We supply teaching kits to schools and hobby clubs. Our next kit is a small desktop robot that sorts black and white Go stones by colour. A class builds it, programs it, takes it apart and passes it to the next class, so it must go together with hand tools, time after time.

Someone loads a batch of mixed stones by hand and presses a button. The robot then takes the stones one at a time, judges each colour, and leaves the white ones on the table at the left and the black ones at the right, as seen from the front. Pupils learn by watching. They must be able to follow the stones through the machine and see each one lying alone, uncovered, while its colour is judged.

The lessons are written for the Arduino Uno R3, so the robot carries that board (68.6 x 53.3 mm, standard holes and headers). It runs indoors from its own batteries, with no mains lead. Beginners will plug leads into the wrong place and will let stones jam; neither may break anything.

| Item | Target or limit |
|---|---|
| Yearly volume | 300 |
| Stones | 18.5 mm across, 5.3 mm thick, 1.6 g |
| Stones per filling | at least 25 |
| Time per stone | 3 s or less |
| Room on the desk, stones not counted | 230 x 220 mm, 240 mm high |
| Mass with batteries | 500 g or less |
| Supply | 9 V, 2.5 W on average while sorting |
| Jammed stone | full drive force, no broken part |
| Press on the start button | 30 N, no damage |
| Lead in a wrong socket of the same kind | no damage |

**Design reasoning**

**What the stones and the class ask for**

The forces are small. Twenty-nine stones weigh 29 x 1.6 g = 46 g, or 0.46 N. The hard cases are a jam at full drive force, a thumb on the button, and repeated rebuilding. The geometry matters more than strength: one 5.3 mm stone must leave a stack while the next stays behind.

**Getting one stone into the open**

1. *Store the stones in an upright tube.* A chute with 25 stones in a row would be 25 x 18.5 = 463 mm long, twice the room allowed. Stacked flat they need 25 x 5.3 = 133 mm. A 150 mm tube with its mouth 6.5 mm above the deck gives 156.5 / 5.3 = 29.5, so it holds 29.

2. *Read the colour away from the stack.* A single arm could read the stone under the tube and carry it left or right. That saves a drive, but the stack covers the stone while it is judged. So a feed arm pushes the stone to an open spot 28 mm in front of the tube's axis, and a second drive sorts it.

3. *Sort with a fork, not a tilting flap.* A flap would put a hinge and a moving floor where the sensor has to look. A fork sweeps the stone off a fixed deck and mounts just as the feed arm does. The deck's leg is 26 mm wide and the seat is 45 mm from the fork's axis, so the stone's centre passes the edge at asin(13/45) = 17°. A 50° stroke leaves ample margin.

4. *Look from below.* A sensor above the spot would hide the stone. An infrared reflection module hangs under the deck and looks up through clear acrylic.

5. *Use two levels.* The base carries the controller and the batteries on the table. The deck stands on three 50 mm posts, which leaves 28 mm under the hanging servos for leads. The controller sits behind the deck, so its button is free from above.

**The height of one stone**

6. *The mouth.* At 6.5 mm it clears the first stone by 1.2 mm. The second stone's widest point is at 5.3 + 2.65 = 7.95 mm, which is 1.1 mm above the top of the tube's inner chamfer, so the wall holds it back.

7. *The arms.* Both are 3 mm sheet, like the deck, and hang under the servo horns. The horn's blade is 7.9 mm above the servo's shoulder, so the gap under an arm is 7.9 - 2t. For sheet of 2.85 to 3.15 mm that is 1.6 to 2.2 mm. The servo screws have heads only 0.6 mm high, which leaves at least 1.0 mm. On the thinnest sheet the arm's top is 5.05 mm above the deck, still below the second stone at 5.3 mm.

8. *Feed arm.* It waits at +7°, with the finger 2.8 mm outside the bore, and swings to -46°. While it waits, the rounded corner of the arm's pocket reaches 0.2 mm inside the bore; a centred stone clears it by 1 mm, and an off-centre one can brush it; if drop tests show that one hangs there, the corner must be cut back. A wide tail follows the finger and carries the stack; at the end of the stroke the stack's middle is still 2 mm inside the tail's edge. It goes out in 0.9 s so that the stone stays where it is left, and returns in 0.1 s so that the stack drops flat. For filling it parks at -30°, under the mouth.

9. *Fork.* Its round seat is 21 mm wide, 2.5 mm more than a stone. The feed finger stops 6 mm from the nearest prong, so both arms can share one plane if they move in turn.

**What the two servos must give**

10. *Feed.* With friction of 0.4 on both faces of the lowest stone, the push is 2 x 0.4 x 0.46 = 0.37 N. At 34 mm that is 0.013 N m. An SG90 stalls at 0.18 N m; I count a third, 0.06 N m, as lasting.

11. *Sort.* One stone needs 0.4 x 0.016 N x 45 mm = 0.0003 N m. The same servo does it, which keeps one spare part and one lesson.

12. *Bearings and jams.* The servo's own output bearing carries each arm. A stalled fork pushes 0.18 / 0.051 = 3.5 N at a prong's tip. At the prong's weakest section, 2.85 mm wide and 9 mm back, that gives 3.5 x 9 / (3 x 2.85² / 6) = 7.8 MPa, low for acrylic, which breaks at about 70 MPa. The feed arm's finger is 8.6 mm wide and bears less stress.

13. *Setting.* The 20-tooth spline gives 18° steps, so an arm can sit up to 9° off. Two trimmers shift the zeros by 10° each way.

**Power and leads that forgive beginners**

14. Six AA cells give 9 V. Feeding a stalled servo through the Uno's linear regulator would turn about (8.3 - 5) x 0.7 = 2.3 W into heat there. A plug-on shield therefore has its own 5 V, 2 A step-down converter with a resettable fuse.

15. All three sockets share one pin-out. Each signal line needs 1 kΩ on the shield, which isn't in the model yet. Two outputs against each other then pass 5 V / 1 kΩ = 5 mA at most.

16. The servo leads hang between the plates and rise to the shield, and no lead crosses a moving joint. The battery box's slide switch disconnects the battery.

**Making 300 a year**

- **Base, deck and both arms:** laser-cut from 3 mm extruded acrylic. The volume does not justify moulds, and flat outlines suit the laser. The base is also counterbored so that it lies flat; the arms are drilled and tapped M2.
- **Tube:** extruded acrylic, 25 x 2 mm, sawn, faced, chamfered and polished.
- **Clamp:** printed in PETG. Its upright ears with a cross hole cannot be cut from flat sheet.
- **Shield:** a two-layer FR4 board, supplied soldered.
- **Bought:** brass M3 posts, screws, servos with horns, Uno, infrared module, battery box, hook-and-loop strips, cells and plugs. Brass threads take the repeated rebuilding.

**Building it in class**

1. Screw the posts to the base, then the Uno. Press on the shield, then press the battery box down on its hook-and-loop strips. These are stuck on once and stay on the base and the box.
2. Fit the clamp posts, sensor and servos to the deck. The servo ears hang 4.3 mm below the sheet and would bend under preload, so lock nuts are turned only until the case touches the deck.
3. Screw the deck onto its posts and plug in the leads.
4. Drive both servos to their middles, with a charged battery box or another 9 V supply on the Uno's jack for the moment, since USB is not meant to feed them. Then fit the arms with their horns, and drive the feed arm back to +7° to make room for the tube's gauge.
5. Fit the clamp. Lower the tube onto a 6.5 mm gauge over the engraved arcs and pinch it.
6. Load the cells, close the lid, plug in, and trim the arms and the sensor. An 8 mm hole in the deck reaches the sensor's trimmer.

**Check against the brief**

| Target | Verdict |
|---|---|
| 300 a year | met: no made piece needs a mould |
| 25 stones | met: 29; the last stands 2 mm above the rim while the feed arm is parked under the stack |
| 3 s per stone | to be tested: planned at 2.5 s; the return needs 530°/s of the servo's unloaded 600°/s |
| 230 x 220 x 240 mm | met: about 207 x 196 x 212.5 mm, with plug and lead |
| 500 g | met: about 429 g, of which cells 138 g |
| 9 V, 2.5 W | 9 V met; average power to be tested |
| Jam | arms met; servos not met: 0.5 A at stall does not trip the 1.1 A fuse, so 5 V x 0.7 A = 3.5 W goes on heating a jammed servo. Each servo needs its own resettable fuse on the shield, chosen by test to trip on a stall and pass normal strokes; its resistance may slow the return. To be tested: the servo's gears, the clamp's hold on the tube, and servo heating |
| 30 N on the button | to be tested: the button sits about 5 mm outside the line that joins the ends of the two header rows, so a press bends the shield and also tries to tilt it |
| Wrong socket | electrically met only once the 1 kΩ resistors are fitted: 5 mA at most; not met with the two servo leads swapped: the arms can strike each other and stall, which heats the servos as a jam does until each has its own fuse; the blow itself is to be tested |
| Colour, left and right | to be tested in classroom light |
| Sorted stones on the table | not met: some may bounce or roll onto the base, so the base needs a low fence along its front edge and both sides of its leg, beside which they drop; drop tests must give the height, and it adds pieces to fit |
| Stone alone and uncovered while judged | met: nothing lies above the reading spot, and on the way there the stones show through the clear tube and arms |
| Repeated rebuilding with hand tools | battery box met: plain tape would have to be renewed each time the box is peeled off, so hook-and-loop strips hold it, 3 mm thick when closed; to be tested: the arms' threads wear, and the servos' lock nuts grip less with each reuse, so the kit may need spare nuts |

Weak spots that stay open:

- A stone dropped in carelessly can stand on edge in the 21 mm bore and stop the feed. It shows through the wall and must be shaken flat; class trials must show whether pupils manage that.
- The tube stands 122 mm above a 4.5 mm high grip, so a knock can tilt it. If the clamp's test confirms that, its ring must be taller.
- Only 1.35 mm of acrylic separates each servo's keyhole from its nearer screw hole, and the feed servo's other hole lies as close to the deck's front edge. Trial rebuilds must show that neither place cracks.
- The M2 threads in the arms will wear sooner than the brass ones; if they don't last, the arms need brass inserts.
- The battery box overhangs the base by 16 mm at the side and 14 mm at the back; the base can grow by as much without taking more room.

The model that follows still has one shared fuse, no signal resistors and an open base edge. It can't be released until the servo fuses, the resistors and the fence are in.

design.py (build123d, millimetres) builds the pieces and their assembly, and ends with product, the parts list, where each made piece names the folder of its shop programs. Its other words: bodies: what moves as one, the first standing still; joins: how the copies of a body hold; joints: a tree, each at 0 in the pose drawn; cables: drawn only; order: each copy with the way it comes from, and how far; show: about six seconds of the product at work; beside: lies by the product; yearly: how many are made in a year; spec: the ratings, loads, sizes and flows of such a product; drives: what moves each axis; tools: tool points with their payload. Part 1 of 2:

FILE: design.py
"""Desktop sorter for black and white Go stones: a feed arm and a sorting fork on two micro servos."""
import math

from build123d import *


# Plates. The origin lies on the tube's axis.
SHEET, SHEET_TOL = 3.0, 0.15  # extruded acrylic to ISO 7823-2: its thickness counts twice in the height of the arms
CORNER_R = 10.0
LEG_W, LEG_END = 26.0, -95.5
BASE_W, BASE_FRONT, BASE_THROAT_R = 140.0, -19.0, 6.0
BASE_BACK = 85.0  # under the controller and the battery box
DECK_W, DECK_FRONT, DECK_BACK, DECK_THROAT_R = 87.0, -17.5, 24.0, 8.0
M3_CLEAR, M2_CLEAR, M3_SINK = 3.2, 2.2, 6.3
RECESS_D, RECESS_DEPTH = 5.5, 1.1  # flat seats for the heads under the base
TRIM_HOLE_D, TRIM_HOLE_AT = 8.0, (19.5, -8.0)
SLOT_L, SLOT_W, SLOT_AT, SLOT_ANGLE, SLOT_R = 16.0, 5.0, (33.0, -1.0), -45.0, 0.5
SPOT_AT, SPOT_R = (0.0, -28.0), 10.5  # where a stone lies while its colour is read
MARK_W, MARK_DEPTH = 0.6, 0.3

# Catalogue hexagon posts, M3 at both ends
POST_AF, POST_CHAMFER, POST_SINK = 4.7, 0.4, 3.3
DECK_POST_L, CLAMP_POST_L, BOARD_POST_L = 50.0, 30.0, 10.0
M3, M3_CORE, M3_PITCH = 3.0, 2.5, 0.5
M2, M2_CORE, M2_PITCH = 2.0, 1.6, 0.4
POST_THREAD, POST_DRILLED = 8.0, 10.0
DECK_POSTS = [(0.0, -91.5), (35.0, 19.0), (-35.0, 19.0)]
DECK_Z = SHEET + DECK_POST_L
DECK_TOP = DECK_Z + SHEET

# Screw heads, across and high
SMALL_HEAD = (4.5, 1.8)  # M3; the stones pass the one on the sensor's post
LOW_HEAD = (3.5, 0.6)  # M2; the arms pass over those of the servos

# Tube and clamp
TUBE_D, TUBE_WALL, TUBE_L, TUBE_CHAMFER = 25.0, 2.0, 150.0, 0.3
MOUTH_GAP = 6.5  # one stone passes, the second is held back
CLAMP_ANGLE, CLAMP_T, CLAMP_BORE, CLAMP_R = 33.0, 4.5, 25.2, 14.8
TAIL_L, TAIL_W, WINDOW_R, WINDOW_W, WINDOW_CORNER_R = 27.5, 24.0, 18.5, 19.0, 3.0
CLAMP_SCREW_X, CLAMP_SCREW_PITCH = 22.7, 15.0
EAR_REACH, EAR_L, EAR_H, EAR_W, EAR_R, SLIT = 20.3, 8.0, 8.5, 10.5, 2.0, 2.0
PINCH_X, PINCH_Z, PINCH_CLEAR = -16.7, 4.2, 3.4
CLAMP_Z = DECK_TOP + CLAMP_POST_L

# SG90 servo: origin on the output's axis at the case's shoulder, the case runs toward +y
SERVO_L, SERVO_W, SERVO_H, SERVO_END = 22.5, 12.2, 22.0, 5.9
LUG_SPAN, LUG_PITCH, LUG_T, LUG_Z = 32.3, 27.8, 2.5, -6.8
BOSS_D, BOSS_H, PIN_BOSS_D, PIN_BOSS_Y, BOSS_PLAY = 11.8, 4.3, 5.5, 6.2, 0.4
SPLINE_D, SPLINE_ROOT, SPLINE_TEETH, SPLINE_L = 4.8, 4.4, 20, 2.8
SERVO_LEAD_Z = -20.5
SERVO_MID = SERVO_L / 2 - SERVO_END
LUG_HOLES = [(0, SERVO_MID - LUG_PITCH / 2), (0, SERVO_MID + LUG_PITCH / 2)]
HUB_D, HORN_T, HORN_L, HORN_SCREW_R, HORN_SEAT = 7.0, 1.5, 13.8, 11.0, 3.5

# Axes and arms
FEED_AT, FEED_ANGLE = (-33.5, 4.2), 17.0
SORT_AT, SORT_ANGLE = (0.0, -75.5), 87.0
FEED_WAIT = 7.0  # the finger stands back from the bore and the next stone drops, with 5 degrees to spare
FEED_STROKE = 46.0  # anything from 42 to 50 leaves the stone in the fork's seat and clear of the sensor's screw
FEED_FILL = 30.0  # parked here the arm closes the tube's mouth, and stones that are dropped in land flat on it
FEED_RANGE = (-55.0, 15.0)  # the controller's limits; the servo's own middle lies halfway between them
FEED_OUT_S, FEED_BACK_S = 0.9, 0.1  # slowly out, so that the stone stays where it is left; fast back, so that the stack drops flat
SORT_WAIT, SORT_STROKE = 90 - SORT_ANGLE, 50.0  # the fork waits on the leg's centre line; a stone falls off within 20 degrees
ARM_GAP = 1.9  # over the deck: 1 above the servo screws' heads on the thickest sheet; on the thinnest the arm's top stays under the second stone
ARM_Z = DECK_TOP + ARM_GAP
ARM_HUB_R, ARM_BORE, ARM_EDGE_R = 8.3, 7.2, 1.0
FEED_REACH, FINGER_W = 46.5, 8.6
FINGER_ROOT = 40.0
POCKET_FROM, POCKET_TO, POCKET_R = (21.0, -11.2), 30.5, 10.0
FEED_TAIL = (31.0, 16.5)
PRONG_TIP, PRONG_R = (51.0, 12.2), 1.7
SEAT_X, SEAT_R = 45.0, PRONG_TIP[1] - PRONG_R  # a round seat between the prongs, 2.5 wider than a stone
SHOULDER_Y = 6.5  # the shoulders meet a stone at 45 degrees: they stop it and cannot wedge it
FORK_THROAT = (23.5, 4.0)

# Arduino Uno R3 standard outline, holes and headers, measured from the corner by the jack
PCB_T, PITCH = 1.6, 2.54
UNO_OUTLINE = [(0, 0), (66.0, 0), (66.0, 2.5), (68.6, 5.1), (68.6, 37.8), (66.0, 40.4), (66.0, 51.8), (64.5, 53.3), (0, 53.3)]
UNO_HOLES = [(14.0, 2.5), (15.2, 50.8), (66.0, 7.6), (66.0, 35.6)]
UNO_HEADERS = [(27.94, 2.54, 8), (50.8, 2.54, 6), (18.8, 50.8, 10), (45.72, 50.8, 8)]  # first pin, pins
UNO_AT = (77.5, 78.7)
UNO_Z = SHEET + BOARD_POST_L
SOCKET_H, STRIP_H, PIN_W, PIN_DOWN, PIN_UP = 8.5, 2.5, 0.64, 6.0, 3.0
USB_Y, JACK_Y, JACK_Z, JACK_FACE = 38.1, 7.6, 6.5, -2.0  # USB type B socket; 5.5 x 2.1 jack
RESET_AT = (6.0, 49.3)
UNO_CHIPS = [(11.5, 45.5), (11.5, 47.7), (1.4, 46.5), (1.4, 49.0), (28.0, 42.5), (28.0, 36.5), (28.0, 34.0), (58.5, 36.5), (5.0, 26.5), (5.0, 29.0)]

# Shield, in the Uno's coordinates
SHIELD_Z = UNO_Z + PCB_T + SOCKET_H + STRIP_H
SHIELD_NOTCH, SHIELD_R = (11.5, 46.5), 1.0  # leaves the reset button free
CHANNELS = [47.8, 34.3]  # feed, sort: a socket, a capacitor and a trimmer in each row
SERVO_SOCKET_Y, CAPACITOR_Y, TRIMMER_Y = 40.3, 35.2, 16.7
SENSOR_SOCKET_AT, BUTTON_AT = (60.5, 13.0), (21.3, 11.9)
XH_PITCH, XH_H, XH_FLOOR, XH_MATED = 2.5, 7.0, 2.0, 9.8  # JST XH, three poles
XH_PINS = [(-XH_PITCH, 0), (0, 0), (XH_PITCH, 0)]
BUTTON_PINS = [(x, y) for x in (-2.5, 2.5) for y in (-6.25, 6.25)]
TRIMMER_PINS = [(-PITCH, 1.27), (0, -1.27), (PITCH, 1.27)]
CAPACITOR_PINS = [(-1.25, 0), (1.25, 0)]
HEADER_DRILL, XH_DRILL, BUTTON_DRILL, LEAD_DRILL = 1.0, 0.95, 1.3, 0.8
TAIL = 3.0  # length of a soldered lead
GRIP = 0.04  # by which plugs and contacts are tight
BUTTON_H, STEM_W, STEM_TOP, CAP_TOP = 3.5, 3.8, 7.3, 12.4

# Infrared module: origin at its screw hole
SENSOR_AT, SENSOR_ANGLE = (12.4, -15.5), 32.0
SENSOR_L, SENSOR_W, SENSOR_END = 31.5, 14.0, 7.0
SENSOR_Z = DECK_Z - BOARD_POST_L - PCB_T
DIODE_X, DIODE_Y, DIODE_TILT, DIODE_TURN, SENSOR_PAD_X = -4.6, 3.7, 45.0, 15.0, 22.5
SENSOR_TRIMMER_AT, COMPARATOR_AT = (10.0, 3.5), (10.0, -3.5)

# Battery box for six AA cells
BOX_L, BOX_W, BOX_H, BOX_WALL, BOX_AT = 94.0, 77.0, 19.0, 1.5, (-39.0, 60.5)
LID_T, LATCH_PITCH, LATCH_W, LATCH_Z = 1.2, 45.0, 7.0, 16.5
CELL_D, CELL_L, CELL_PITCH, CONTACT_T, SPRING_L = 14.3, 50.3, 14.8, 0.4, 5.0
CELL_Z = BOX_WALL + CELL_D / 2
BAY_FRONT = BOX_WALL - BOX_W / 2
BAY_BACK = BAY_FRONT + 2 * CONTACT_T + CELL_L + SPRING_L
SWITCH_X, OUTLET_Y = -20.0, 31.5
PLUG_L = 34.0
TAPE_W, TAPE_L, TAPE_T, TAPES = 20.0, 50.0, 1.5, [(-55.0, 54.0), (-12.0, 54.0)]  # two pairs of hook and loop strips hold the box on the base

# Stones
STONE_D, STONE_T, STONE_FLAT, STONE_RIM = 18.5, 5.3, 5.0, 1.8
STONE_GRAMS, STACK = 1.6, int((TUBE_L + MOUTH_GAP) / STONE_T)
WHITE_STONES = [(-101.8, -61.2), (-92.0, -45.0), (-87.1, -26.6), (-68.1, -27.1), (-73.6, -49.5), (-79.0, -67.7), (-59.9, -65.9), (-56.2, -41.9), (-42.5, -28.7),
                (-43.6, -56.1), (-59.4, -85.2), (-43.3, -75.1), (-22.7, -59.8), (-52.7, -103.0), (-35.9, -93.9), (-24.6, -78.7), (-23.9, -34.9)]
BLACK_STONES = [(24.2, -34.0), (43.1, -36.3), (25.7, -52.9), (22.7, -71.7), (33.7, -87.2), (51.4, -80.4), (53.6, -99.3), (70.4, -81.5), (71.3, -62.5),
                (90.1, -65.5), (75.4, -43.9), (54.9, -52.6), (82.9, -21.7), (40.4, -64.9), (64.9, -28.1)]
BLACK_ON_BASE = [(43.5, -3.1), (66.0, -6.5)]
WHITE_ON_TOP = [((-36.8, -43.0, 6.4), (-1.0, 0, 0))]  # centre and tilt of the stones that lie on others
BLACK_ON_TOP = [((53.8, -66.6, 6.7), (0, 1.4, 0)), ((62.0, -41.1, 6.9), (0.5, 0.4, 0)), ((58.1, -23.1, 7.0), (-9.5, -14.4, 0))]

UP = (Align.CENTER, Align.CENTER, Align.MIN)
DOWN = (Align.CENTER, Align.CENTER, Align.MAX)

# Places of the units
SERVOS = [Location((*FEED_AT, DECK_Z), 180), Location((*SORT_AT, DECK_Z))]
ARMS = [Location((*FEED_AT, ARM_Z), FEED_ANGLE), Location((*SORT_AT, ARM_Z), SORT_ANGLE)]
CLAMP = Location((0, 0, CLAMP_Z), CLAMP_ANGLE)
UNO = Location((*UNO_AT, UNO_Z), 180)
SHIELD = Location((*UNO_AT, SHIELD_Z), 180)
SENSOR = Location((*SENSOR_AT, SENSOR_Z), SENSOR_ANGLE)
BOX = Location((*BOX_AT, SHEET + 2 * TAPE_T))
JACK = UNO * Location((JACK_FACE, JACK_Y, PCB_T + JACK_Z), (0, -90, 0))


def at(place, x=0.0, y=0.0, z=0.0):
    """A point of a placed unit, in the product's frame."""
    return [round(v, 3) for v in (place * Pos(x, y, z)).position]


CLAMP_HOLES = [(CLAMP_SCREW_X, side * CLAMP_SCREW_PITCH / 2) for side in (-1, 1)]
CLAMP_POSTS = [tuple(at(CLAMP, *p)[:2]) for p in CLAMP_HOLES]
UNO_POSTS = [tuple(at(UNO, *p)[:2]) for p in UNO_HOLES]
SERVO_SCREWS = [tuple(at(servo, *p)[:2]) for servo in SERVOS for p in LUG_HOLES]
BASE_HOLES = DECK_POSTS + UNO_POSTS
HEADER_PINS = [(x + k * PITCH, y) for x, y, pins in UNO_HEADERS for k in range(pins)]
# Setting marks for the tube and the sensing spot: centre, radius, first angle, sweep
MARKS = [((0, 0), TUBE_D / 2, start, 90) for start in (0, 180)] + [(SPOT_AT, SPOT_R, start, 110) for start in (-55, 125)]

# Places of the shield's parts, on the shield
SOCKETS = [*[Pos(x, SERVO_SOCKET_Y, PCB_T) for x in CHANNELS], Location((*SENSOR_SOCKET_AT, PCB_T), 90)]
CAPACITORS = [Pos(x, CAPACITOR_Y, PCB_T) for x in CHANNELS]
TRIMMERS = [Pos(x, TRIMMER_Y, PCB_T) for x in CHANNELS]
BUTTON = Pos(*BUTTON_AT, PCB_T)


# ---------------------------------------------------------------- made pieces

def tee(width, front, back, throat_r):
    """The T-shaped outline that base and deck share."""
    with BuildSketch() as outline:
        with Locations((0, (front + back) / 2)):
            Rectangle(width, back - front)
        with Locations((0, (front + LEG_END) / 2)):
            Rectangle(LEG_W, front - LEG_END)
        throats = [v for v in outline.vertices() if abs(v.Y - front) < 0.01 and abs(v.X) < LEG_W]
        fillet([v for v in outline.vertices() if v not in throats], CORNER_R)
        fillet([v for v in outline.vertices() if abs(v.Y - front) < 0.01 and abs(v.X) < LEG_W], throat_r)
    return outline.sketch


def make_base():
    with BuildPart() as base:
        extrude(tee(BASE_W, BASE_FRONT, BASE_BACK, BASE_THROAT_R), SHEET)
        with Locations(*[Location(p, (180, 0, 0)) for p in BASE_HOLES]):
            CounterBoreHole(M3_CLEAR / 2, RECESS_D / 2, RECESS_DEPTH)
    return base.part


def deck_blank():
    """All that the laser cuts through."""
    with BuildSketch() as blank:
        add(tee(DECK_W, DECK_FRONT, DECK_BACK, DECK_THROAT_R))
        with Locations(*DECK_POSTS, *CLAMP_POSTS, SENSOR_AT):
            Circle(M3_CLEAR / 2, mode=Mode.SUBTRACT)
        with Locations(*SERVO_SCREWS):
            Circle(M2_CLEAR / 2, mode=Mode.SUBTRACT)
        with Locations(FEED_AT, SORT_AT):  # keyholes for the SG90's gear boss
            Circle((BOSS_D + BOSS_PLAY) / 2, mode=Mode.SUBTRACT)
        with Locations(*[tuple(at(servo, 0, PIN_BOSS_Y)[:2]) for servo in SERVOS]):
            Circle((PIN_BOSS_D + BOSS_PLAY) / 2, mode=Mode.SUBTRACT)
        with Locations(TRIM_HOLE_AT):  # a screwdriver reaches the sensor's trimmer here
            Circle(TRIM_HOLE_D / 2, mode=Mode.SUBTRACT)
        with Locations(SLOT_AT):  # cable slot
            RectangleRounded(SLOT_L, SLOT_W, SLOT_R, rotation=SLOT_ANGLE, mode=Mode.SUBTRACT)
    return blank.sketch


def make_deck():
    with BuildPart() as deck:
        extrude(deck_blank(), SHEET)
        for centre, radius, start, sweep in MARKS:
            with BuildSketch(Plane.XY.offset(SHEET)):
                with BuildLine():
                    CenterArc(centre, radius, start, sweep)
                trace(line_width=MARK_W)
            extrude(amount=MARK_DEPTH, dir=(0, 0, -1), mode=Mode.SUBTRACT)
    return deck.part


def tangent(point, centre, radius, side):
    """Where a line from the point touches the circle; side 1 is anticlockwise of the point."""
    dx, dy = point[0] - centre[0], point[1] - centre[1]
    angle = math.atan2(dy, dx) + side * math.acos(radius / math.hypot(dx, dy))
    return centre[0] + radius * math.cos(angle), centre[1] + radius * math.sin(angle)


def near(sketch, *points):
    """The sketch's corners at these points."""
    return [v for v in sketch.vertices() if any(math.dist((v.X, v.Y), p) < 0.01 for p in points)]


def feed_arm_blank():
    half, tip = FINGER_W / 2, FEED_REACH - FINGER_W / 2
    front, back = tangent(POCKET_FROM, (0, 0), ARM_HUB_R, -1), tangent(FEED_TAIL, (0, 0), ARM_HUB_R, 1)
    with BuildSketch() as blank:
        with BuildLine():
            Line(front, POCKET_FROM)
            RadiusArc(POCKET_FROM, (POCKET_TO, -half), POCKET_R)  # the pocket takes the stone
            Line((POCKET_TO, -half), (tip, -half))
            ThreePointArc((tip, -half), (FEED_REACH, 0), (tip, half))
            Polyline((tip, half), (FINGER_ROOT, half), FEED_TAIL, back)
            ThreePointArc(back, (-ARM_HUB_R, 0), front)
        make_face()
        fillet(near(blank, POCKET_FROM, FEED_TAIL), ARM_EDGE_R)
        fillet(near(blank, (FINGER_ROOT, half)), 2 * ARM_EDGE_R)
        Circle(ARM_BORE / 2, mode=Mode.SUBTRACT)
    return blank.sketch


def fork_blank():
    flank = math.atan2(PRONG_TIP[1], PRONG_TIP[0]) + math.acos((ARM_HUB_R - PRONG_R) / math.hypot(*PRONG_TIP))
    root = (ARM_HUB_R * math.cos(flank), ARM_HUB_R * math.sin(flank))
    outside = (PRONG_TIP[0] + PRONG_R * math.cos(flank), PRONG_TIP[1] + PRONG_R * math.sin(flank))
    inside, shoulder = (PRONG_TIP[0], SEAT_R), (SEAT_X - math.sqrt(SEAT_R ** 2 - SHOULDER_Y ** 2), SHOULDER_Y)
    with BuildSketch() as blank:
        with BuildLine():
            RadiusArc((-ARM_HUB_R, 0), root, ARM_HUB_R)
            Line(root, outside)
            ThreePointArc(outside, (PRONG_TIP[0] + PRONG_R, PRONG_TIP[1]), inside)
            Line(inside, (SEAT_X, SEAT_R))
            RadiusArc((SEAT_X, SEAT_R), shoulder, -SEAT_R)
            Polyline(shoulder, FORK_THROAT, (FORK_THROAT[0], 0))
            mirror(about=Plane.XZ)
        make_face()
        fillet(near(blank, *[(x, side * y) for x, y in (FORK_THROAT, shoulder) for side in (-1, 1)]), ARM_EDGE_R)
        Circle(ARM_BORE / 2, mode=Mode.SUBTRACT)
    return blank.sketch


def arm(blank):
    """An arm is centred on the horn's hub and driven by an M2 screw, in a thread that is cut right through it."""
    with BuildPart() as part:
        extrude(blank, SHEET, dir=(0, 0, 1))
        with Locations((HORN_SCREW_R, 0, SHEET)):
            Hole(M2 / 2)
    return part.part


def make_feed_arm():
    return arm(feed_arm_blank())


def make_sorting_fork():
    return arm(fork_blank())


def make_tube():
    with BuildPart() as tube:
        with BuildSketch():
            Circle(TUBE_D / 2)
            Circle(TUBE_D / 2 - TUBE_WALL, mode=Mode.SUBTRACT)
        extrude(amount=TUBE_L)
        chamfer(tube.edges().filter_by(GeomType.CIRCLE), TUBE_CHAMFER)
    return tube.part


def make_clamp():
    corner = (TAIL_L, TAIL_W / 2)
    x, y = tangent(corner, (0, 0), CLAMP_R, 1)
    with BuildPart() as clamp:
        with BuildSketch():
            Polygon((x, -y), (TAIL_L, -TAIL_W / 2), corner, (x, y), align=None)
            with BuildSketch(mode=Mode.SUBTRACT) as window:  # it lets the ring flex
                Circle(WINDOW_R)
                Rectangle(2 * TAIL_L, WINDOW_W, mode=Mode.INTERSECT)
                fillet([v for v in window.vertices() if abs(v.Y) > 1], WINDOW_CORNER_R)
            Circle(CLAMP_R)
        extrude(amount=CLAMP_T)
        with BuildSketch(Plane.XZ) as ears:
            with Locations((EAR_L / 2 - EAR_REACH, EAR_H / 2)):
                Rectangle(EAR_L, EAR_H)
            fillet(ears.vertices().group_by(Axis.Y)[-1], EAR_R)
            chamfer(near(ears, (-EAR_REACH, 0)), EAR_R / 2)  # a round cannot rise from the printer's bed
        extrude(amount=EAR_W / 2, both=True)
        Hole(CLAMP_BORE / 2)
        with Locations((-EAR_REACH, 0)):
            Box(EAR_REACH, SLIT, EAR_H, align=UP, mode=Mode.SUBTRACT)
        with BuildSketch(Plane.XZ):
            with Locations((PINCH_X, PINCH_Z)):
                Circle(PINCH_CLEAR / 2)
        extrude(amount=EAR_W / 2, both=True, mode=Mode.SUBTRACT)
        with Locations(*[(*p, CLAMP_T) for p in CLAMP_HOLES]):
            CounterSinkHole(PINCH_CLEAR / 2, M3_SINK / 2, counter_sink_angle=90)
    return clamp.part


def shield_outline():
    (x, y), top = SHIELD_NOTCH, UNO_OUTLINE[-1][1]
    with BuildSketch() as outline:
        Polygon(*UNO_OUTLINE[:-1], (x, top), (x, y), (0, y), align=None)
        fillet(outline.vertices(), SHIELD_R)
    return outline.sketch


def make_shield():
    with BuildPart() as shield:
        extrude(shield_outline(), PCB_T)
        with Locations(*UNO_HOLES):
            Hole(M3_CLEAR / 2)
        with Locations(*HEADER_PINS):
            Hole(HEADER_DRILL / 2)
        for places, pins, drill in ((SOCKETS, XH_PINS, XH_DRILL), ([BUTTON], BUTTON_PINS, BUTTON_DRILL),
                                    (TRIMMERS, TRIMMER_PINS, LEAD_DRILL), (CAPACITORS, CAPACITOR_PINS, LEAD_DRILL)):
            with Locations(*places), Locations(*pins):
                Hole(drill / 2)
    return shield.part


# ---------------------------------------------------------------- posts, screws and nuts

def post(length):
    """A hexagon post with an M3 thread in each end; the short one is tapped through."""
    flat, corner, point = POST_AF / 2, POST_AF / 2 + POST_CHAMFER, M3_CORE / 2 / math.tan(math.radians(59))
    with BuildPart() as part:
        with BuildSketch():
            RegularPolygon(flat, 6, major_radius=False)
        extrude(amount=length)
        with BuildSketch(Plane.XZ):
            Polygon((0, 0), (flat, 0), (corner, POST_CHAMFER), (corner, length - POST_CHAMFER), (flat, length), (0, length), align=None)
        revolve(axis=Axis.Z, mode=Mode.INTERSECT)
        if length < 2 * POST_DRILLED:
            Hole(M3 / 2)
        else:
            with BuildSketch(Plane.XZ):
                Polygon((0, 0), (M3 / 2, 0), (M3 / 2, POST_THREAD), (M3_CORE / 2, POST_THREAD), (M3_CORE / 2, POST_DRILLED), (0, POST_DRILLED + point), align=None)
                mirror(about=Plane.XZ.offset(-length / 2))
            revolve(axis=Axis.Z, mode=Mode.SUBTRACT)
        chamfer([e for e in part.edges().filter_by(GeomType.CIRCLE) if abs(e.radius - M3 / 2) < 0.01 and round(e.center().Z) in (0, length)], (POST_SINK - M3) / 2)
    return part.part


def make_deck_post():
    return post(DECK_POST_L)


def make_clamp_post():
    return post(CLAMP_POST_L)


def make_board_post():
    return post(BOARD_POST_L)


def cross_recess(d, top):
    with BuildPart() as recess:
        with BuildSketch(Plane.XZ):
            Polygon((-0.5 * d, top), (-0.15 * d, top - 0.5 * d), (0.15 * d, top - 0.5 * d), (0.5 * d, top), align=None)
        blade = extrude(amount=0.11 * d, both=True)
        add(blade, rotation=(0, 0, 90))
    return recess.part


def make_pan_screw(d, length, head_d, head_h):
    """A pan or wafer head with a cross recess."""
    tip = [(0.38 * d, -length), (d / 2, 0.12 * d - length)]
    with BuildPart() as screw:
        with BuildSketch(Plane.XZ):
            with BuildLine():
                Polyline((head_d / 2 - 0.5 * head_h, head_h), (0, head_h), (0, -length), *tip, (d / 2, 0), (head_d / 2, 0), (head_d / 2, 0.4 * head_h))
                RadiusArc((head_d / 2, 0.4 * head_h), (head_d / 2 - 0.5 * head_h, head_h), -0.7 * head_h)
            make_face()
        revolve(axis=Axis.Z)
        add(cross_recess(d, head_h), mode=Mode.SUBTRACT)
    return screw.part


def make_countersunk_screw(length):
    """ISO 7046 M3, head 5.5 x 1.65."""
    with BuildPart() as screw:
        with BuildSketch(Plane.XZ):
            Polygon((0, 0), (0, -length), (1.15, -length), (M3 / 2, 0.35 - length), (M3 / 2, -1.65), (2.75, -0.4), (2.75, 0), align=None)
        revolve(axis=Axis.Z)
        add(cross_recess(M3, 0), mode=Mode.SUBTRACT)
    return screw.part


def make_nut(d, across, height, collar=0.0):
    """ISO 4032; with the collar that holds a nylon insert, ISO 10511."""
    with BuildPart() as nut:
        with BuildSketch():
            RegularPolygon(across / 2, 6, major_radius=False)
        extrude(amount=height)
        with BuildSketch(Plane.XZ):
            Polygon((d / 2, 0), (across / 2, 0), (0.6 * across, 0.06 * across), (0.6 * across, height - 0.06 * across), (across / 2, height), (d / 2, height), align=None)
        revolve(axis=Axis.Z, mode=Mode.INTERSECT)
        if collar:
            with Locations((0, 0, height)):
                Cone(0.475 * across, 0.4 * across, collar, align=UP)
            Hole(d / 2)
    return nut.part


# ---------------------------------------------------------------- servo

def make_servo_case():
    with BuildPart() as case:
        with BuildSketch():
            with Locations((0, SERVO_MID)):
                RectangleRounded(SERVO_W, SERVO_L, 0.8)
        extrude(amount=-SERVO_H)
        fillet(case.edges().group_by(Axis.Z)[0], 0.6)
        for z in (LUG_Z - 0.3, 4.5 - SERVO_H):  # seams of the top cover and the bottom cap
            with BuildSketch(Plane.XY.offset(z)):
                with Locations((0, SERVO_MID)):
                    Rectangle(SERVO_W, SERVO_L)
                    RectangleRounded(SERVO_W - 0.4, SERVO_L - 0.4, 0.6, mode=Mode.SUBTRACT)
            extrude(amount=0.3, mode=Mode.SUBTRACT)
        with BuildSketch(Plane.XY.offset(LUG_Z)):
            with Locations((0, SERVO_MID)):
                RectangleRounded(SERVO_W, LUG_SPAN, 0.8)
            with Locations(*LUG_HOLES):
                Circle(M2_CLEAR / 2, mode=Mode.SUBTRACT)
            with Locations((0, SERVO_MID)), GridLocations(0, LUG_SPAN, 1, 2):
                Rectangle(1.1, LUG_SPAN - LUG_PITCH, mode=Mode.SUBTRACT)
        extrude(amount=LUG_T)
        with BuildSketch():
            Circle(BOSS_D / 2)
            with Locations((0, PIN_BOSS_Y / 2)):
                SlotCenterToCenter(PIN_BOSS_Y, PIN_BOSS_D, rotation=90)
        extrude(amount=BOSS_H)
        chamfer(case.edges().group_by(Axis.Z)[-1], 0.3)
        with Locations((0, 0, BOSS_H)):
            Hole(SPLINE_D / 2 + 0.05, BOSS_H)
        with Locations((0, SERVO_MID, -SERVO_H)), GridLocations(SERVO_W - 3.6, SERVO_L - 3.6, 2, 2):  # wells of the case screws
            Cylinder(1.1, 1.0, align=UP, mode=Mode.SUBTRACT)
        with Locations((0, -SERVO_END, SERVO_LEAD_Z)):  # the lead's outlet
            Box(4.2, 2.0, 1.5, mode=Mode.SUBTRACT)
        with Locations((0, SERVO_MID, -12.3)), GridLocations(SERVO_W, 0, 2, 1):  # label fields
            Box(0.2, 17.0, 8.6, mode=Mode.SUBTRACT)
    return case.part


def spline():
    with BuildSketch() as teeth:
        Polygon(*[Vector((SPLINE_ROOT if k % 2 else SPLINE_D) / 2, 0).rotate(Axis.Z, k * 180 / SPLINE_TEETH) for k in range(2 * SPLINE_TEETH)], align=None)
    return teeth.sketch


def make_servo_output():
    """The shaft of the last gear; z = 0 where the horn begins."""
    with BuildPart() as output:
        extrude(spline(), SPLINE_L)
        Cylinder(SPLINE_D / 2, ARM_Z - DECK_Z, align=DOWN)
        with Locations((0, 0, SPLINE_L)):
            Hole(M2 / 2, 5.0)
    return output.part


def make_horn():
    """The SG90's single-arm horn, with its 20-tooth socket."""
    with BuildPart() as horn:
        Cylinder(HUB_D / 2, SHEET + HORN_T, align=UP)
        chamfer(horn.edges().group_by(Axis.Z)[0], 0.3)
        with BuildSketch(Plane.XY.offset(SHEET)):
            Polygon((0, -2.9), (HORN_L, -2.0), (HORN_L, 2.0), (0, 2.9), align=None)
            with Locations((HORN_L, 0)):
                Circle(2.0)
            with Locations(*[(HORN_SCREW_R + step, 0) for step in (-6, -4, -2, 2.8)]):
                Circle(0.5, mode=Mode.SUBTRACT)
            with Locations((HORN_SCREW_R, 0)):
                Circle(1.05, mode=Mode.SUBTRACT)
        extrude(amount=HORN_T)
        extrude(spline(), SPLINE_L, mode=Mode.SUBTRACT)
        with Locations((0, 0, SHEET + HORN_T)):
            CounterBoreHole(M2_CLEAR / 2, 2.3, SHEET + HORN_T - HORN_SEAT)
    return horn.part


# ---------------------------------------------------------------- controller

def make_controller():
    with BuildPart() as board:
        with BuildSketch():
            Polygon(*UNO_OUTLINE, align=None)
            with Locations(*UNO_HOLES):
                Circle(M3_CLEAR / 2, mode=Mode.SUBTRACT)
        extrude(amount=PCB_T)
    return board.part


def make_controller_sockets():
    """The Uno's black parts: header sockets, power jack, processor, USB bridge, regulator, programming headers and chip resistors."""
    with BuildPart() as parts:
        for x, y, pins in UNO_HEADERS:
            with Locations((x + (pins - 1) * PITCH / 2, y)):
                Box(pins * PITCH, PITCH, SOCKET_H, align=UP)
                with GridLocations(PITCH, PITCH, pins - 1, 2):  # grooves between the contacts
                    Box(0.4, 0.4, SOCKET_H, align=UP, mode=Mode.SUBTRACT)
        with Locations(*[(*p, SOCKET_H) for p in HEADER_PINS]):
            Box(PIN_W, PIN_W - GRIP, PIN_DOWN + 0.5, align=DOWN, mode=Mode.SUBTRACT)
        with BuildSketch(Plane.YZ.offset(JACK_FACE)):
            with Locations((JACK_Y, JACK_Z)):
                Circle(4.0)
            with Locations((JACK_Y, JACK_Z / 2)):
                Rectangle(8.0, JACK_Z)
        extrude(amount=13.6)
        with Locations((JACK_FACE + 1.75, JACK_Y)):
            Box(3.5, 9.0, 10.8, align=UP)
        with BuildSketch(Plane.YZ.offset(JACK_FACE)):
            with Locations((JACK_Y, JACK_Z)):
                Circle((5.5 - GRIP) / 2)
                Circle(1.0, mode=Mode.SUBTRACT)
        extrude(amount=9.0, mode=Mode.SUBTRACT)
        for x, y, length, width, height in ((46.4, 16.4, 35.5, 10.0, 7.2), (20.0, 34.5, 5.0, 5.0, 1.0), (7.5, 17.5, 3.5, 6.5, 1.7),
                                            (64.9, 27.9, 5.0, 7.6, 8.5), (18.3, 44.7, 7.6, 5.0, 8.5)):
            with Locations((x, y)):
                Box(length, width, height, align=UP)
        with Locations(*UNO_CHIPS):
            Box(2.0, 1.25, 0.7, align=UP)
    return parts.part


def make_controller_cans():
    """The Uno's bright parts: USB shell, crystal, two capacitors, the reset switch and the soldered tails under the sockets."""
    with BuildPart() as parts:
        with Locations((1.7, USB_Y)):
            Box(16.2, 12.0, 10.8, align=UP)
        fillet(parts.edges().filter_by(Axis.X).group_by(Axis.Z)[-1], 0.6)
        with Locations((8.3, USB_Y, 1.0)):  # flaps of the shell's back cover
            Box(3.0, 12.6, 8.6, align=UP)
        with BuildSketch(Plane.YZ.offset(-6.4)) as mouth:
            with Locations((USB_Y, 5.6)):
                Rectangle(8.5, 7.8)
            chamfer(mouth.vertices().group_by(Axis.Y)[-1], 1.4)
        extrude(amount=9.0, mode=Mode.SUBTRACT)
        with BuildSketch():
            with Locations((18.8, 26.2)):
                SlotOverall(11.0, 4.6)
        extrude(amount=3.6)
        with Locations((18.0, 9.2), (25.0, 9.2)):
            Cylinder(3.15, 5.5, align=UP)
        with Locations(RESET_AT):
            Box(6.0, 6.0, 2.2, align=UP)
        with Locations((*RESET_AT, 2.2)):
            Hole(1.6, 1.0)
        with Locations(*[(*p, -PCB_T) for p in HEADER_PINS]):
            Cone(0.3, 0.7, 1.5, align=DOWN)
    return parts.part


def make_usb_tongue():
    with BuildPart() as tongue:
        with Locations((-1.7, USB_Y, 5.6)):
            Box(8.6, 5.6, 3.2)
        with Locations((2.1, USB_Y, 5.0)):
            Box(1.0, 8.5, 6.6)
    return tongue.part


def make_reset_button():
    with BuildPart() as button:
        with Locations((*RESET_AT, 1.2)):
            Cylinder(1.6, 2.6, align=UP)
        fillet(button.edges().group_by(Axis.Z)[-1], 0.4)
    return button.part


# ---------------------------------------------------------------- the shield's leaded parts

def make_header_strip(pins):
    """The plastic of a pin header, from its first pin along +x; z = 0 under the shield."""
    with BuildPart() as strip:
        with Locations(*[(k * PITCH, 0) for k in range(pins)]):
            Box(PITCH, PITCH, STRIP_H, align=DOWN)
            Box(PIN_W, PIN_W, STRIP_H, align=DOWN, mode=Mode.SUBTRACT)
        with Locations(((pins - 1) * PITCH / 2, 0)), GridLocations(PITCH, PITCH, pins + 1, 2):  # notches to break it off at
            Box(0.5, 0.5, STRIP_H, rotation=(0, 0, 45), align=DOWN, mode=Mode.SUBTRACT)
    return strip.part


def make_header_pin():
    with BuildPart() as pin:
        with Locations((0, 0, PIN_UP)):
            Box(PIN_W, PIN_W, PIN_UP + STRIP_H + PIN_DOWN, align=DOWN)
        chamfer(pin.faces().filter_by(Axis.Z).edges(), 0.15)
    return pin.part


def make_socket():
    """JST B3B-XH-A."""
    with BuildPart() as socket:
        Box(9.9, 5.75, XH_H, align=UP)
        with Locations((0, 0, XH_FLOOR)):
            Box(8.3 - GRIP, 4.1 - GRIP, XH_H, align=UP, mode=Mode.SUBTRACT)
        with Locations((0, 2.5, XH_FLOOR + 1)), GridLocations(2 * XH_PITCH, 0, 2, 1):  # keyways
            Box(1.2, 1.0, XH_H, align=UP, mode=Mode.SUBTRACT)
        with Locations(*[(x, 2.5) for x, _ in XH_PINS]):
            Box(1.2, 1.0, 1.0, align=UP, mode=Mode.SUBTRACT)
        with Locations(*[(*p, -TAIL) for p in XH_PINS]):
            Box(PIN_W, PIN_W, TAIL + XH_H - 1, align=UP)
    return socket.part


def make_plug():
    """JST XHP-3, drawn as it sits in its socket."""
    with BuildPart() as plug:
        with Locations((0, 0, XH_FLOOR)):
            Box(8.3, 4.1, XH_MATED - XH_FLOOR, align=UP)
        with Locations((0, 0, XH_MATED)):
            Box(9.8, 4.1, 0.9, align=DOWN)
        with Locations((0, 2.3, XH_FLOOR + 1.2)), GridLocations(2 * XH_PITCH, 0, 2, 1):  # keys
            Box(1.0, 0.8, XH_H - XH_FLOOR, align=UP)
        with Locations(*XH_PINS):
            Box(PIN_W, PIN_W, XH_H - 0.5, align=UP, mode=Mode.SUBTRACT)
        with Locations(*[(*p, XH_MATED) for p in XH_PINS]):
            Box(1.9, 2.4, 2.0, align=DOWN, mode=Mode.SUBTRACT)
    return plug.part


def make_switch():
    """12 x 12 tactile switch."""
    with BuildPart() as switch:
        Box(12.0, 12.0, BUTTON_H, align=UP)
        fillet(switch.edges().filter_by(Axis.Z), 0.5)
        with Locations((0, 0, BUTTON_H)), GridLocations(9.0, 9.0, 2, 2):
            Cylinder(0.7, 0.5, align=UP)
        with Locations(*[(*p, -TAIL) for p in BUTTON_PINS]):
            Box(1.0, 0.5, TAIL + 2.0, align=UP)
    return switch.part


def make_switch_stem():
    with BuildPart() as stem:
        with Locations((0, 0, BUTTON_H)):
            Cylinder(3.5, 0.8, align=UP)
            Box(STEM_W, STEM_W, STEM_TOP - BUTTON_H, align=UP)
    return stem.part


def make_button_cap():
    with BuildPart() as cap:
        with BuildSketch(Plane.XZ) as profile:
            Polygon((0, STEM_TOP - 2), (3.1, STEM_TOP - 2), (3.1, CAP_TOP - 1.5), (4.7, CAP_TOP - 1.5), (4.7, CAP_TOP - 5.6), (6.5, CAP_TOP - 5.6),
                    (6.5, CAP_TOP - 4.4), (5.9, CAP_TOP - 4.4), (5.7, CAP_TOP), (0, CAP_TOP), align=None)
            fillet(near(profile, (5.7, CAP_TOP)), 0.8)
        revolve(axis=Axis.Z)
        Box(STEM_W - GRIP, STEM_W - GRIP, STEM_TOP, align=UP, mode=Mode.SUBTRACT)
        with Locations((0, 0, STEM_TOP - 1.2)), GridLocations(0, 6.2, 1, 2):  # windows of its clips
            Box(3.0, 1.6, 0.7, mode=Mode.SUBTRACT)
    return cap.part


def make_trimmer(leads=True):
    """3362P trimmer."""
    with BuildPart() as trimmer:
        Box(7.0, 6.6, 4.9, align=UP)
        fillet(trimmer.edges().filter_by(Axis.Z), 0.4)
        Box(5.4, 6.6, 0.4, align=UP, mode=Mode.SUBTRACT)
        with Locations((0, 0, 4.9)):
            Cylinder(1.8, 0.3, align=DOWN, mode=Mode.SUBTRACT)
            Box(3.0, 0.6, 1.2, align=DOWN, mode=Mode.SUBTRACT)
            Box(0.6, 3.0, 1.2, align=DOWN, mode=Mode.SUBTRACT)
        with Locations(*[(*p, 0.4) for p in TRIMMER_PINS]):
            Cylinder(0.25, 0.4 + TAIL * leads, align=DOWN)
    return trimmer.part


def make_capacitor():
    """6.3 x 11 electrolytic, laid on its side."""
    with BuildPart() as can:
        with BuildSketch(Plane.XZ.offset(1.5)):
            with Locations((0, 3.15)):
                Circle(3.15)
        extrude(amount=11.0)
        fillet(can.edges().filter_by(GeomType.CIRCLE), 0.5)
        for x, _ in CAPACITOR_PINS:
            with BuildLine() as lead:
                FilletPolyline((x, 0, -TAIL), (x, 0, 3.15), (x, -2.0, 3.15), radius=0.8)
            with BuildSketch(Plane((x, 0, -TAIL))):
                Circle(0.25)
            sweep(path=lead.line)
    return can.part


# ---------------------------------------------------------------- infrared module

def make_sensor_board():
    with BuildPart() as board:
        with Locations((SENSOR_L / 2 - SENSOR_END, 0)):
            Box(SENSOR_L, SENSOR_W, PCB_T, align=UP)
        Hole(M3_CLEAR / 2)
    return board.part


def make_sensor_chips():
    """The LM393 and its resistors."""
    with BuildPart() as chips:
        with Locations(COMPARATOR_AT):
            Box(3.9, 4.9, 1.5, align=UP)
            with GridLocations(0, PITCH / 2, 1, 4):  # leads
                Box(6.0, 0.4, 0.7, align=UP)
        with Locations((4.7, 0), (15.0, 0), (20.0, 0)), GridLocations(0, 4.0, 1, 3):
            Box(1.25, 2.0, 0.6, align=UP)
        with GridLocations(0, 10.4, 1, 2):
            Box(2.0, 1.25, 0.6, align=UP)
    return chips.part


def make_sensor_lamps():
    with BuildPart() as lamps:
        with Locations((17.5, 0)), GridLocations(0, 9.0, 1, 2):
            Box(1.6, 2.4, 1.1, align=UP)
    return lamps.part


def make_diode():
    """A 5 mm diode on leads that are bent up toward the sensing spot; the origin lies between its pads."""
    seat = Plane(Location((-2.9, 0, 2.4), (0, DIODE_TILT - 90, 0)))
    with BuildPart() as diode:
        with Locations(seat):
            Cylinder(2.5, 8.0, align=UP)
        fillet(diode.edges().filter_by(GeomType.CIRCLE).sort_by(Axis.Z)[-1], 2.4)
        with Locations(seat):
            Cylinder(2.9, 1.0, align=UP)
        with Locations(seat), GridLocations(0, PITCH, 1, 2):
            Box(0.5, 0.5, 3.0, align=DOWN)
        with GridLocations(0, PITCH, 1, 2):
            Box(2.0, 0.8, 0.6, align=UP)
    return diode.part


# ---------------------------------------------------------------- battery box

def cell_x(k):
    return (k - 2.5) * CELL_PITCH


def make_battery_box():
    inside = (BOX_L - 2 * BOX_WALL, BOX_W - 2 * BOX_WALL)
    with BuildPart() as box:
        with BuildSketch(Plane.XZ) as section:
            with Locations((0, BOX_H / 2)):
                Rectangle(BOX_L, BOX_H)
            fillet(section.vertices().group_by(Axis.Y)[0], 5.0)
            fillet(section.vertices().group_by(Axis.Y)[-1], BOX_WALL)
        extrude(amount=BOX_W / 2, both=True)
        fillet(box.faces().filter_by(Axis.Y).edges(), 0.8)
        with BuildSketch(Plane.XZ) as room:
            with Locations((0, BOX_H / 2 + BOX_WALL)):
                Rectangle(inside[0], BOX_H)
            fillet(room.vertices().group_by(Axis.Y)[0], 5.0 - BOX_WALL)
        extrude(amount=inside[1] / 2, both=True, mode=Mode.SUBTRACT)
        with Locations((0, BAY_BACK + BOX_WALL / 2, BOX_WALL)):  # partition; the lid lies on it
            Box(inside[0] - 4, BOX_WALL, BOX_H - BOX_WALL - LID_T, align=UP)
        with Locations((0, (BAY_FRONT + BAY_BACK) / 2, BOX_WALL)), GridLocations(CELL_PITCH, 0, 5, 1):  # ribs between the cells
            Box(2.6, 40.0, 3.0, align=UP)
        with Locations((0, 0, LATCH_Z)), GridLocations(LATCH_PITCH, BOX_W, 2, 2):  # windows for the lid's catches
            Box(LATCH_W, 2 * BOX_WALL, 1.8, mode=Mode.SUBTRACT)
        with Locations(*[(cell_x(k), BAY_BACK, CELL_Z) for k in (0, 5)]):  # slits for the solder tags
            Box(3.0, 4 * BOX_WALL, CONTACT_T, mode=Mode.SUBTRACT)
        with Locations((SWITCH_X, BOX_W / 2, CELL_Z)):
            Box(7.0, 2 * BOX_WALL, 3.4, mode=Mode.SUBTRACT)
        with Locations((BOX_L / 2, OUTLET_Y, CELL_Z)):
            Box(2 * BOX_WALL + 1, 3.8, 2.0, mode=Mode.SUBTRACT)
    return box.part


def make_box_tape():
    with BuildPart() as tape:
        Box(TAPE_W, TAPE_L, TAPE_T, align=UP)
    return tape.part


def make_battery_lid():
    length, width = BOX_L - 2 * BOX_WALL - 0.2, BOX_W - 2 * BOX_WALL - 0.2
    with BuildPart() as lid:
        with Locations((0, 0, BOX_H)):
            Box(length, width, LID_T, align=DOWN)
        with BuildSketch(Plane.YZ.offset(LATCH_PITCH / 2)):
            y, top = width / 2, LATCH_Z + 0.9
            Polygon((y - 1, BOX_H), (y - 1, top - 1.5), (y, top - 1.5), (y + 0.6, top), (y, top), (y, BOX_H), align=None)
            mirror(about=Plane.YZ)
        catches = extrude(amount=LATCH_W / 2 - 0.5, both=True)
        mirror(catches, Plane.YZ)
        with Locations((0, (BAY_FRONT + BAY_BACK) / 2, BOX_H)), GridLocations(0, 26.0, 1, 2):  # ribs keep the cells down
            Box(6 * CELL_PITCH, 1.0, BOX_H - BOX_WALL - CELL_D - 0.25, align=DOWN)
    return lid.part


def contact(width, spring_x=None, tag=False):
    """A contact plate standing across y, with the cell on its +y side."""
    with BuildPart() as plate:
        with Locations((0, CONTACT_T / 2)):
            Box(width, CONTACT_T, 10.0)
        if spring_x is not None:
            with Locations(Location((spring_x, CONTACT_T, 0), (-90, 0, 0))):
                Cone(4.0, 2.5, SPRING_L, align=UP)  # conical spring
        if tag:
            with Locations((0, -2.0)):
                Box(3.0, 4.0, CONTACT_T)
    return plate.part


def make_cell_link():
    return contact(CELL_PITCH + 10, spring_x=-CELL_PITCH / 2)


def make_plus_contact():
    return contact(10.0, tag=True)


def make_minus_contact():
    return contact(10.0, spring_x=0, tag=True)


def make_power_switch():
    """Slide switch; y = 0 on the inside of the box's back wall."""
    with BuildPart() as switch:
        with Locations((0, -2.5)):
            Box(11.0, 5.0, 5.6)
        with Locations((1.5, 1.5)):
            Box(3.0, 3.0, 3.0)
        with Locations((0, -6.0)), GridLocations(6.0, 0, 2, 1):
            Box(0.5, 2.0, 1.6)
    return switch.part


def make_cell():
    with BuildPart() as cell:
        Cylinder(CELL_D / 2, CELL_L - 1.2, align=UP)
        chamfer(cell.edges().filter_by(GeomType.CIRCLE), 0.4)
        Cylinder(2.55, CELL_L, align=UP)
    return cell.part


def make_power_plug():
    """The moulded grip of the 5.5 x 2.1 plug; z = 0 at the jack's face."""
    with BuildPart() as plug:
        with BuildSketch(Plane.XZ) as profile:
            Polygon((0, 0.5), (4.7, 0.5), (5.3, 5.0), (5.3, 20.0), (3.9, 23.0), (3.6, PLUG_L + 0.5), (0, PLUG_L + 0.5), align=None)
            fillet(near(profile, (5.3, 20.0), (4.7, 0.5), (3.6, PLUG_L + 0.5)), 0.8)
            with Locations(*[(5.3, z) for z in (6.0, 7.5, 13.5, 15.0)]):  # grip rings
                Circle(0.35, mode=Mode.SUBTRACT)
            with Locations(*[(4.0, 24.0 + 2.6 * k) for k in range(4)]):  # strain relief
                Rectangle(2.6, 1.0, mode=Mode.SUBTRACT)
        revolve(axis=Axis.Z)
    return plug.part


def make_plug_barrel():
    with BuildPart() as barrel:
        with Locations((0, 0, 0.5)):
            Cylinder(2.75, 9.5, align=DOWN)
        Hole(1.05, 9.0)
    return barrel.part


def make_stone():
    r, h, flat = STONE_D / 2 - STONE_RIM, STONE_T / 2, STONE_FLAT / 2
    dome = ((r - flat) ** 2 + h ** 2 - STONE_RIM ** 2) / (2 * (h - STONE_RIM))
    slope = math.asin((r - flat) / (dome - STONE_RIM))
    x, z = r + STONE_RIM * math.sin(slope), STONE_RIM * math.cos(slope)
    with BuildPart() as stone:
        with BuildSketch(Plane.XZ):
            with BuildLine():
                Polyline((flat, -h), (0, -h), (0, h), (flat, h))
                RadiusArc((flat, h), (x, z), dome)
                ThreePointArc((x, z), (STONE_D / 2, 0), (x, -z))
                RadiusArc((x, -z), (flat, -h), dome)
            make_face()
        revolve(axis=Axis.Z)
    return stone.part

if __name__ == "__main__":
    deck_post, clamp_post, board_post = make_deck_post(), make_clamp_post(), make_board_post()
    base_screw, clamp_screw = make_pan_screw(M3, 6, 5.0, 0.9), make_countersunk_screw(10)
    deck_screw, pinch_screw, board_screw = make_pan_screw(M3, 8, *SMALL_HEAD), make_pan_screw(M3, 14, 5.6, 2.4), make_pan_screw(M3, 5, *SMALL_HEAD)
    servo_screw, horn_screw = make_pan_screw(M2, 14, *LOW_HEAD), make_pan_screw(M2, 5, *LOW_HEAD)
    servo_nut, case, output, horn = make_nut(M2, 4.0, 1.6, collar=0.6), make_servo_case(), make_servo_output(), make_horn()
    socket, plug, trimmer, capacitor, diode = make_socket(), make_plug(), make_trimmer(), make_capacitor(), make_diode()
    strips, header_pin = {pins: make_header_strip(pins) for pins in (6, 8, 10)}, make_header_pin()
    link, cell, tape, stone = make_cell_link(), make_cell(), make_box_tape(), make_stone()
    FLIP, ON_BOARD = Rot(180, 0, 0), Pos(0, 0, PCB_T)
    assembly = Compound(children=[
        Location() * make_base(),  # Base-1
        *[Pos(*p, SHEET) * deck_post for p in DECK_POSTS],  # Deck post
        *[Pos(*p, SHEET) * board_post for p in UNO_POSTS],  # Board post
        *[Pos(*p, RECESS_DEPTH) * FLIP * base_screw for p in BASE_HOLES],  # Base screw
        Pos(0, 0, DECK_Z) * make_deck(),  # Deck-1
        *[Pos(*p, DECK_TOP) * deck_screw for p in (*DECK_POSTS, SENSOR_AT)],  # Deck screw
        *[Pos(*p, DECK_Z) * FLIP * deck_screw for p in CLAMP_POSTS],  # Deck screw
        *[Location((*p, DECK_TOP), CLAMP_ANGLE) * clamp_post for p in CLAMP_POSTS],  # Clamp post
        CLAMP * make_clamp(),  # Clamp-1
        *[Pos(*p, CLAMP_Z + CLAMP_T) * clamp_screw for p in CLAMP_POSTS],  # Clamp screw
        CLAMP * Location((PINCH_X, -EAR_W / 2, PINCH_Z), (90, 0, 0)) * pinch_screw,  # Pinch screw-1
        CLAMP * Location((PINCH_X, EAR_W / 2, PINCH_Z), (-90, 0, 30)) * make_nut(M3, 5.5, 2.4),  # Pinch nut-1
        Pos(0, 0, DECK_TOP + MOUTH_GAP) * make_tube(),  # Tube-1
        *[place * case for place in SERVOS],  # Servo case
        *[Pos(*p, DECK_TOP) * servo_screw for p in SERVO_SCREWS],  # Servo screw
        *[Pos(*p, DECK_Z + LUG_Z) * FLIP * servo_nut for p in SERVO_SCREWS],  # Servo nut
        *[place * output for place in ARMS],  # Servo output
        *[place * horn for place in ARMS],  # Horn
        *[place * Pos(0, 0, HORN_SEAT) * horn_screw for place in ARMS],  # Horn screw
        *[place * Pos(HORN_SCREW_R, 0, SHEET + HORN_T) * horn_screw for place in ARMS],  # Arm screw
        ARMS[0] * make_feed_arm(),  # Feed arm-1
        ARMS[1] * make_sorting_fork(),  # Sorting fork-1
        UNO * make_controller(),  # Controller-1
        UNO * ON_BOARD * make_controller_sockets(),  # Controller sockets-1
        UNO * ON_BOARD * make_controller_cans(),  # Controller cans-1
        UNO * ON_BOARD * make_usb_tongue(),  # USB tongue-1
        UNO * ON_BOARD * make_reset_button(),  # Reset button-1
        *[Pos(*p, UNO_Z + PCB_T) * board_screw for p in UNO_POSTS],  # Board screw
        SHIELD * make_shield(),  # Shield-1
        *[SHIELD * Pos(x, y) * strips[pins] for x, y, pins in UNO_HEADERS if pins == 6],  # Six-pin strip
        *[SHIELD * Pos(x, y) * strips[pins] for x, y, pins in UNO_HEADERS if pins == 8],  # Eight-pin strip
        *[SHIELD * Pos(x, y) * strips[pins] for x, y, pins in UNO_HEADERS if pins == 10],  # Ten-pin strip
        *[SHIELD * Pos(*p) * header_pin for p in HEADER_PINS],  # Header pin
        *[SHIELD * place * socket for place in SOCKETS[:2]],  # Servo socket
        *[SHIELD * place * plug for place in SOCKETS[:2]],  # Servo plug
        SHIELD * SOCKETS[2] * socket,  # Sensor socket-1
        SHIELD * SOCKETS[2] * plug,  # Sensor plug-1
        *[SHIELD * place * capacitor for place in CAPACITORS],  # Capacitor
        *[SHIELD * place * trimmer for place in TRIMMERS],  # Trimmer
        SHIELD * BUTTON * make_switch(),  # Start switch-1
        SHIELD * BUTTON * make_switch_stem(),  # Switch stem-1
        SHIELD * BUTTON * make_button_cap(),  # Button cap-1
        SENSOR * ON_BOARD * board_post,  # Board post-5
        SENSOR * make_sensor_board(),  # Sensor board-1
        SENSOR * FLIP * board_screw,  # Board screw-5
        SENSOR * ON_BOARD * make_sensor_chips(),  # Sensor chips-1
        SENSOR * ON_BOARD * make_sensor_lamps(),  # Sensor lamps-1
        SENSOR * Pos(*SENSOR_TRIMMER_AT, PCB_T) * make_trimmer(leads=False),  # Sensor trimmer-1
        SENSOR * Location((DIODE_X, -DIODE_Y, PCB_T), DIODE_TURN) * diode,  # Infrared emitter-1
        SENSOR * Location((DIODE_X, DIODE_Y, PCB_T), DIODE_TURN) * diode,  # Infrared receiver-1
        *[Pos(*p, SHEET) * tape for p in TAPES],  # Hook tape
        *[Pos(*p, SHEET + TAPE_T) * tape for p in TAPES],  # Loop tape
        BOX * make_battery_box(),  # Battery box-1
        BOX * make_battery_lid(),  # Battery lid-1
        *[BOX * Pos(cell_x(k + 0.5), BAY_FRONT, CELL_Z) * link for k in (0, 2, 4)],  # Cell link
        *[BOX * Pos(cell_x(k + 0.5), BAY_BACK, CELL_Z) * FLIP * link for k in (1, 3)],  # Cell link
        BOX * Pos(cell_x(0), BAY_BACK, CELL_Z) * FLIP * make_plus_contact(),  # Plus contact-1
        BOX * Pos(cell_x(5), BAY_BACK, CELL_Z) * FLIP * make_minus_contact(),  # Minus contact-1
        BOX * Pos(SWITCH_X, BOX_W / 2 - BOX_WALL, CELL_Z) * make_power_switch(),  # Power switch-1
        *[BOX * Location((cell_x(k), BAY_FRONT + CONTACT_T + SPRING_L, CELL_Z), (-90, 0, 0)) * cell for k in (0, 2, 4)],  # Cell
        *[BOX * Location((cell_x(k), BAY_BACK - CONTACT_T - SPRING_L, CELL_Z), (90, 0, 0)) * cell for k in (1, 3, 5)],  # Cell
        JACK * make_power_plug(),  # Power plug-1
        JACK * make_plug_barrel(),  # Plug barrel-1
        *[Pos(*p, STONE_T / 2) * stone for p in WHITE_STONES],  # White stone
        *[Location(*p) * stone for p in WHITE_ON_TOP],  # White stone
        *[Pos(*p, STONE_T / 2) * stone for p in BLACK_STONES],  # Black stone
        *[Pos(*p, SHEET + STONE_T / 2) * stone for p in BLACK_ON_BASE],  # Black stone
        *[Location(*p) * stone for p in BLACK_ON_TOP],  # Black stone
    ])


def copies(name, first, last):
    return [f"{name}-{k}" for k in range(first, last + 1)]


def put(names, way=(0, 0, 1), travel=20):
    return {"put": names, "from": list(way), "travel": travel}


def thread(male, d, pitch, start, end):
    return {"male": male, "d": d, "pitch": pitch, "from": [0, 0, start], "to": [0, 0, end]}


def made(folder, material, finish, **more):
    return {"folder": folder, "material": material, "finish": finish, **more}


def bought(name, finish, material, grams, **more):
    return {"bought": name, "finish": finish, "material": material, "grams": grams, **more}


def standoff(length, grams):
    spans = [(0, length)] if length < 2 * POST_DRILLED else [(0, POST_THREAD), (length, length - POST_THREAD)]
    return bought(f"brass hexagon standoff M3x{length:g}, female at both ends, {POST_AF:g} across flats", "brass", "brass", grams, threads=[thread(False, M3, M3_PITCH, *span) for span in spans])


def small_screw(length, grams):
    return bought(f"small pan-head cross-recess screw M3x{length}, head {SMALL_HEAD[0]:g} x {SMALL_HEAD[1]:g}", "zinc steel", "steel", grams, threads=[thread(True, M3, M3_PITCH, 0, -length)])


def low_screw(length, grams):
    return bought(f"low pan-head cross-recess screw M2x{length}, head {LOW_HEAD[0]:g} x {LOW_HEAD[1]:g}", "zinc steel", "steel", grams, threads=[thread(True, M2, M2_PITCH, 0, -length)])


def wire(points, d, finish):
    """One wire through the points; at each it heads from the point before to the point after."""
    points = [Vector(p) for p in points]
    ways = [(points[min(k + 1, len(points) - 1)] - p).normalized() + (p - points[max(k - 1, 0)]).normalized() if 0 < k < len(points) - 1
            else points[1] - p if k == 0 else p - points[-2] for k, p in enumerate(points)]
    return {"d": d, "finish": finish, "through": [["frame", [round(v, 2) for v in p], [round(v, 3) for v in way.normalized()]] for p, way in zip(points, ways)]}


def lead(rows, colours):
    """Three wires side by side: ground, plus, signal. A row is a point of the middle wire and the step to the signal wire."""
    return [wire([Vector(p) + Vector(step) * side for p, step in rows], WIRE_D, f"{colour} plastic") for side, colour in zip((-1, 0, 1), colours)]


def into(socket, step):
    """The last rows of a lead: straight down into its plug."""
    return [(at(SHIELD * socket, z=z), step) for z in (XH_MATED + 1, XH_MATED - 2)]


def out_of(servo):
    return [(at(servo, 0, -SERVO_END + depth, SERVO_LEAD_Z), (WIRE_D, 0, 0)) for depth in (1.0, 0.2)]


WIRE_D, TWIN_D = 1.2, 1.6  # 26 AWG, 2 A; 22 AWG, 5 A
SERVO_COLOURS, SENSOR_COLOURS = ("#6b2a1c", "#d83a28", "#f08a3c"), ("#161616", "#e03424", "#f2b616")
FEED_LEAD = [*out_of(SERVOS[0]), ((-33.2, 14.6, 27.6), (1.2, 0, 0)), ((-28, 13, 19), (0.8, -0.9, 0)), ((-18.7, 10, 12.3), (0.2, -1.2, 0)), ((-7, 10, 7.5), (0, -1.1, -0.5)),
             ((5, 11.5, 7.2), (0, -1.0, -0.7)), ((16.5, 14.5, 10.4), (0.7, -0.8, -0.5)), ((20.8, 18, 17.5), (0.9, -0.8, 0)), ((21.2, 21, 26), (1.1, -0.5, 0)),
             ((22.8, 24, 35), (1.2, -0.3, 0)), ((26, 29, 41.5), (1.4, -0.3, 0)), ((28.8, 34.5, 42.8), (2.0, 0, 0)), *into(SOCKETS[0], (XH_PITCH, 0, 0))]
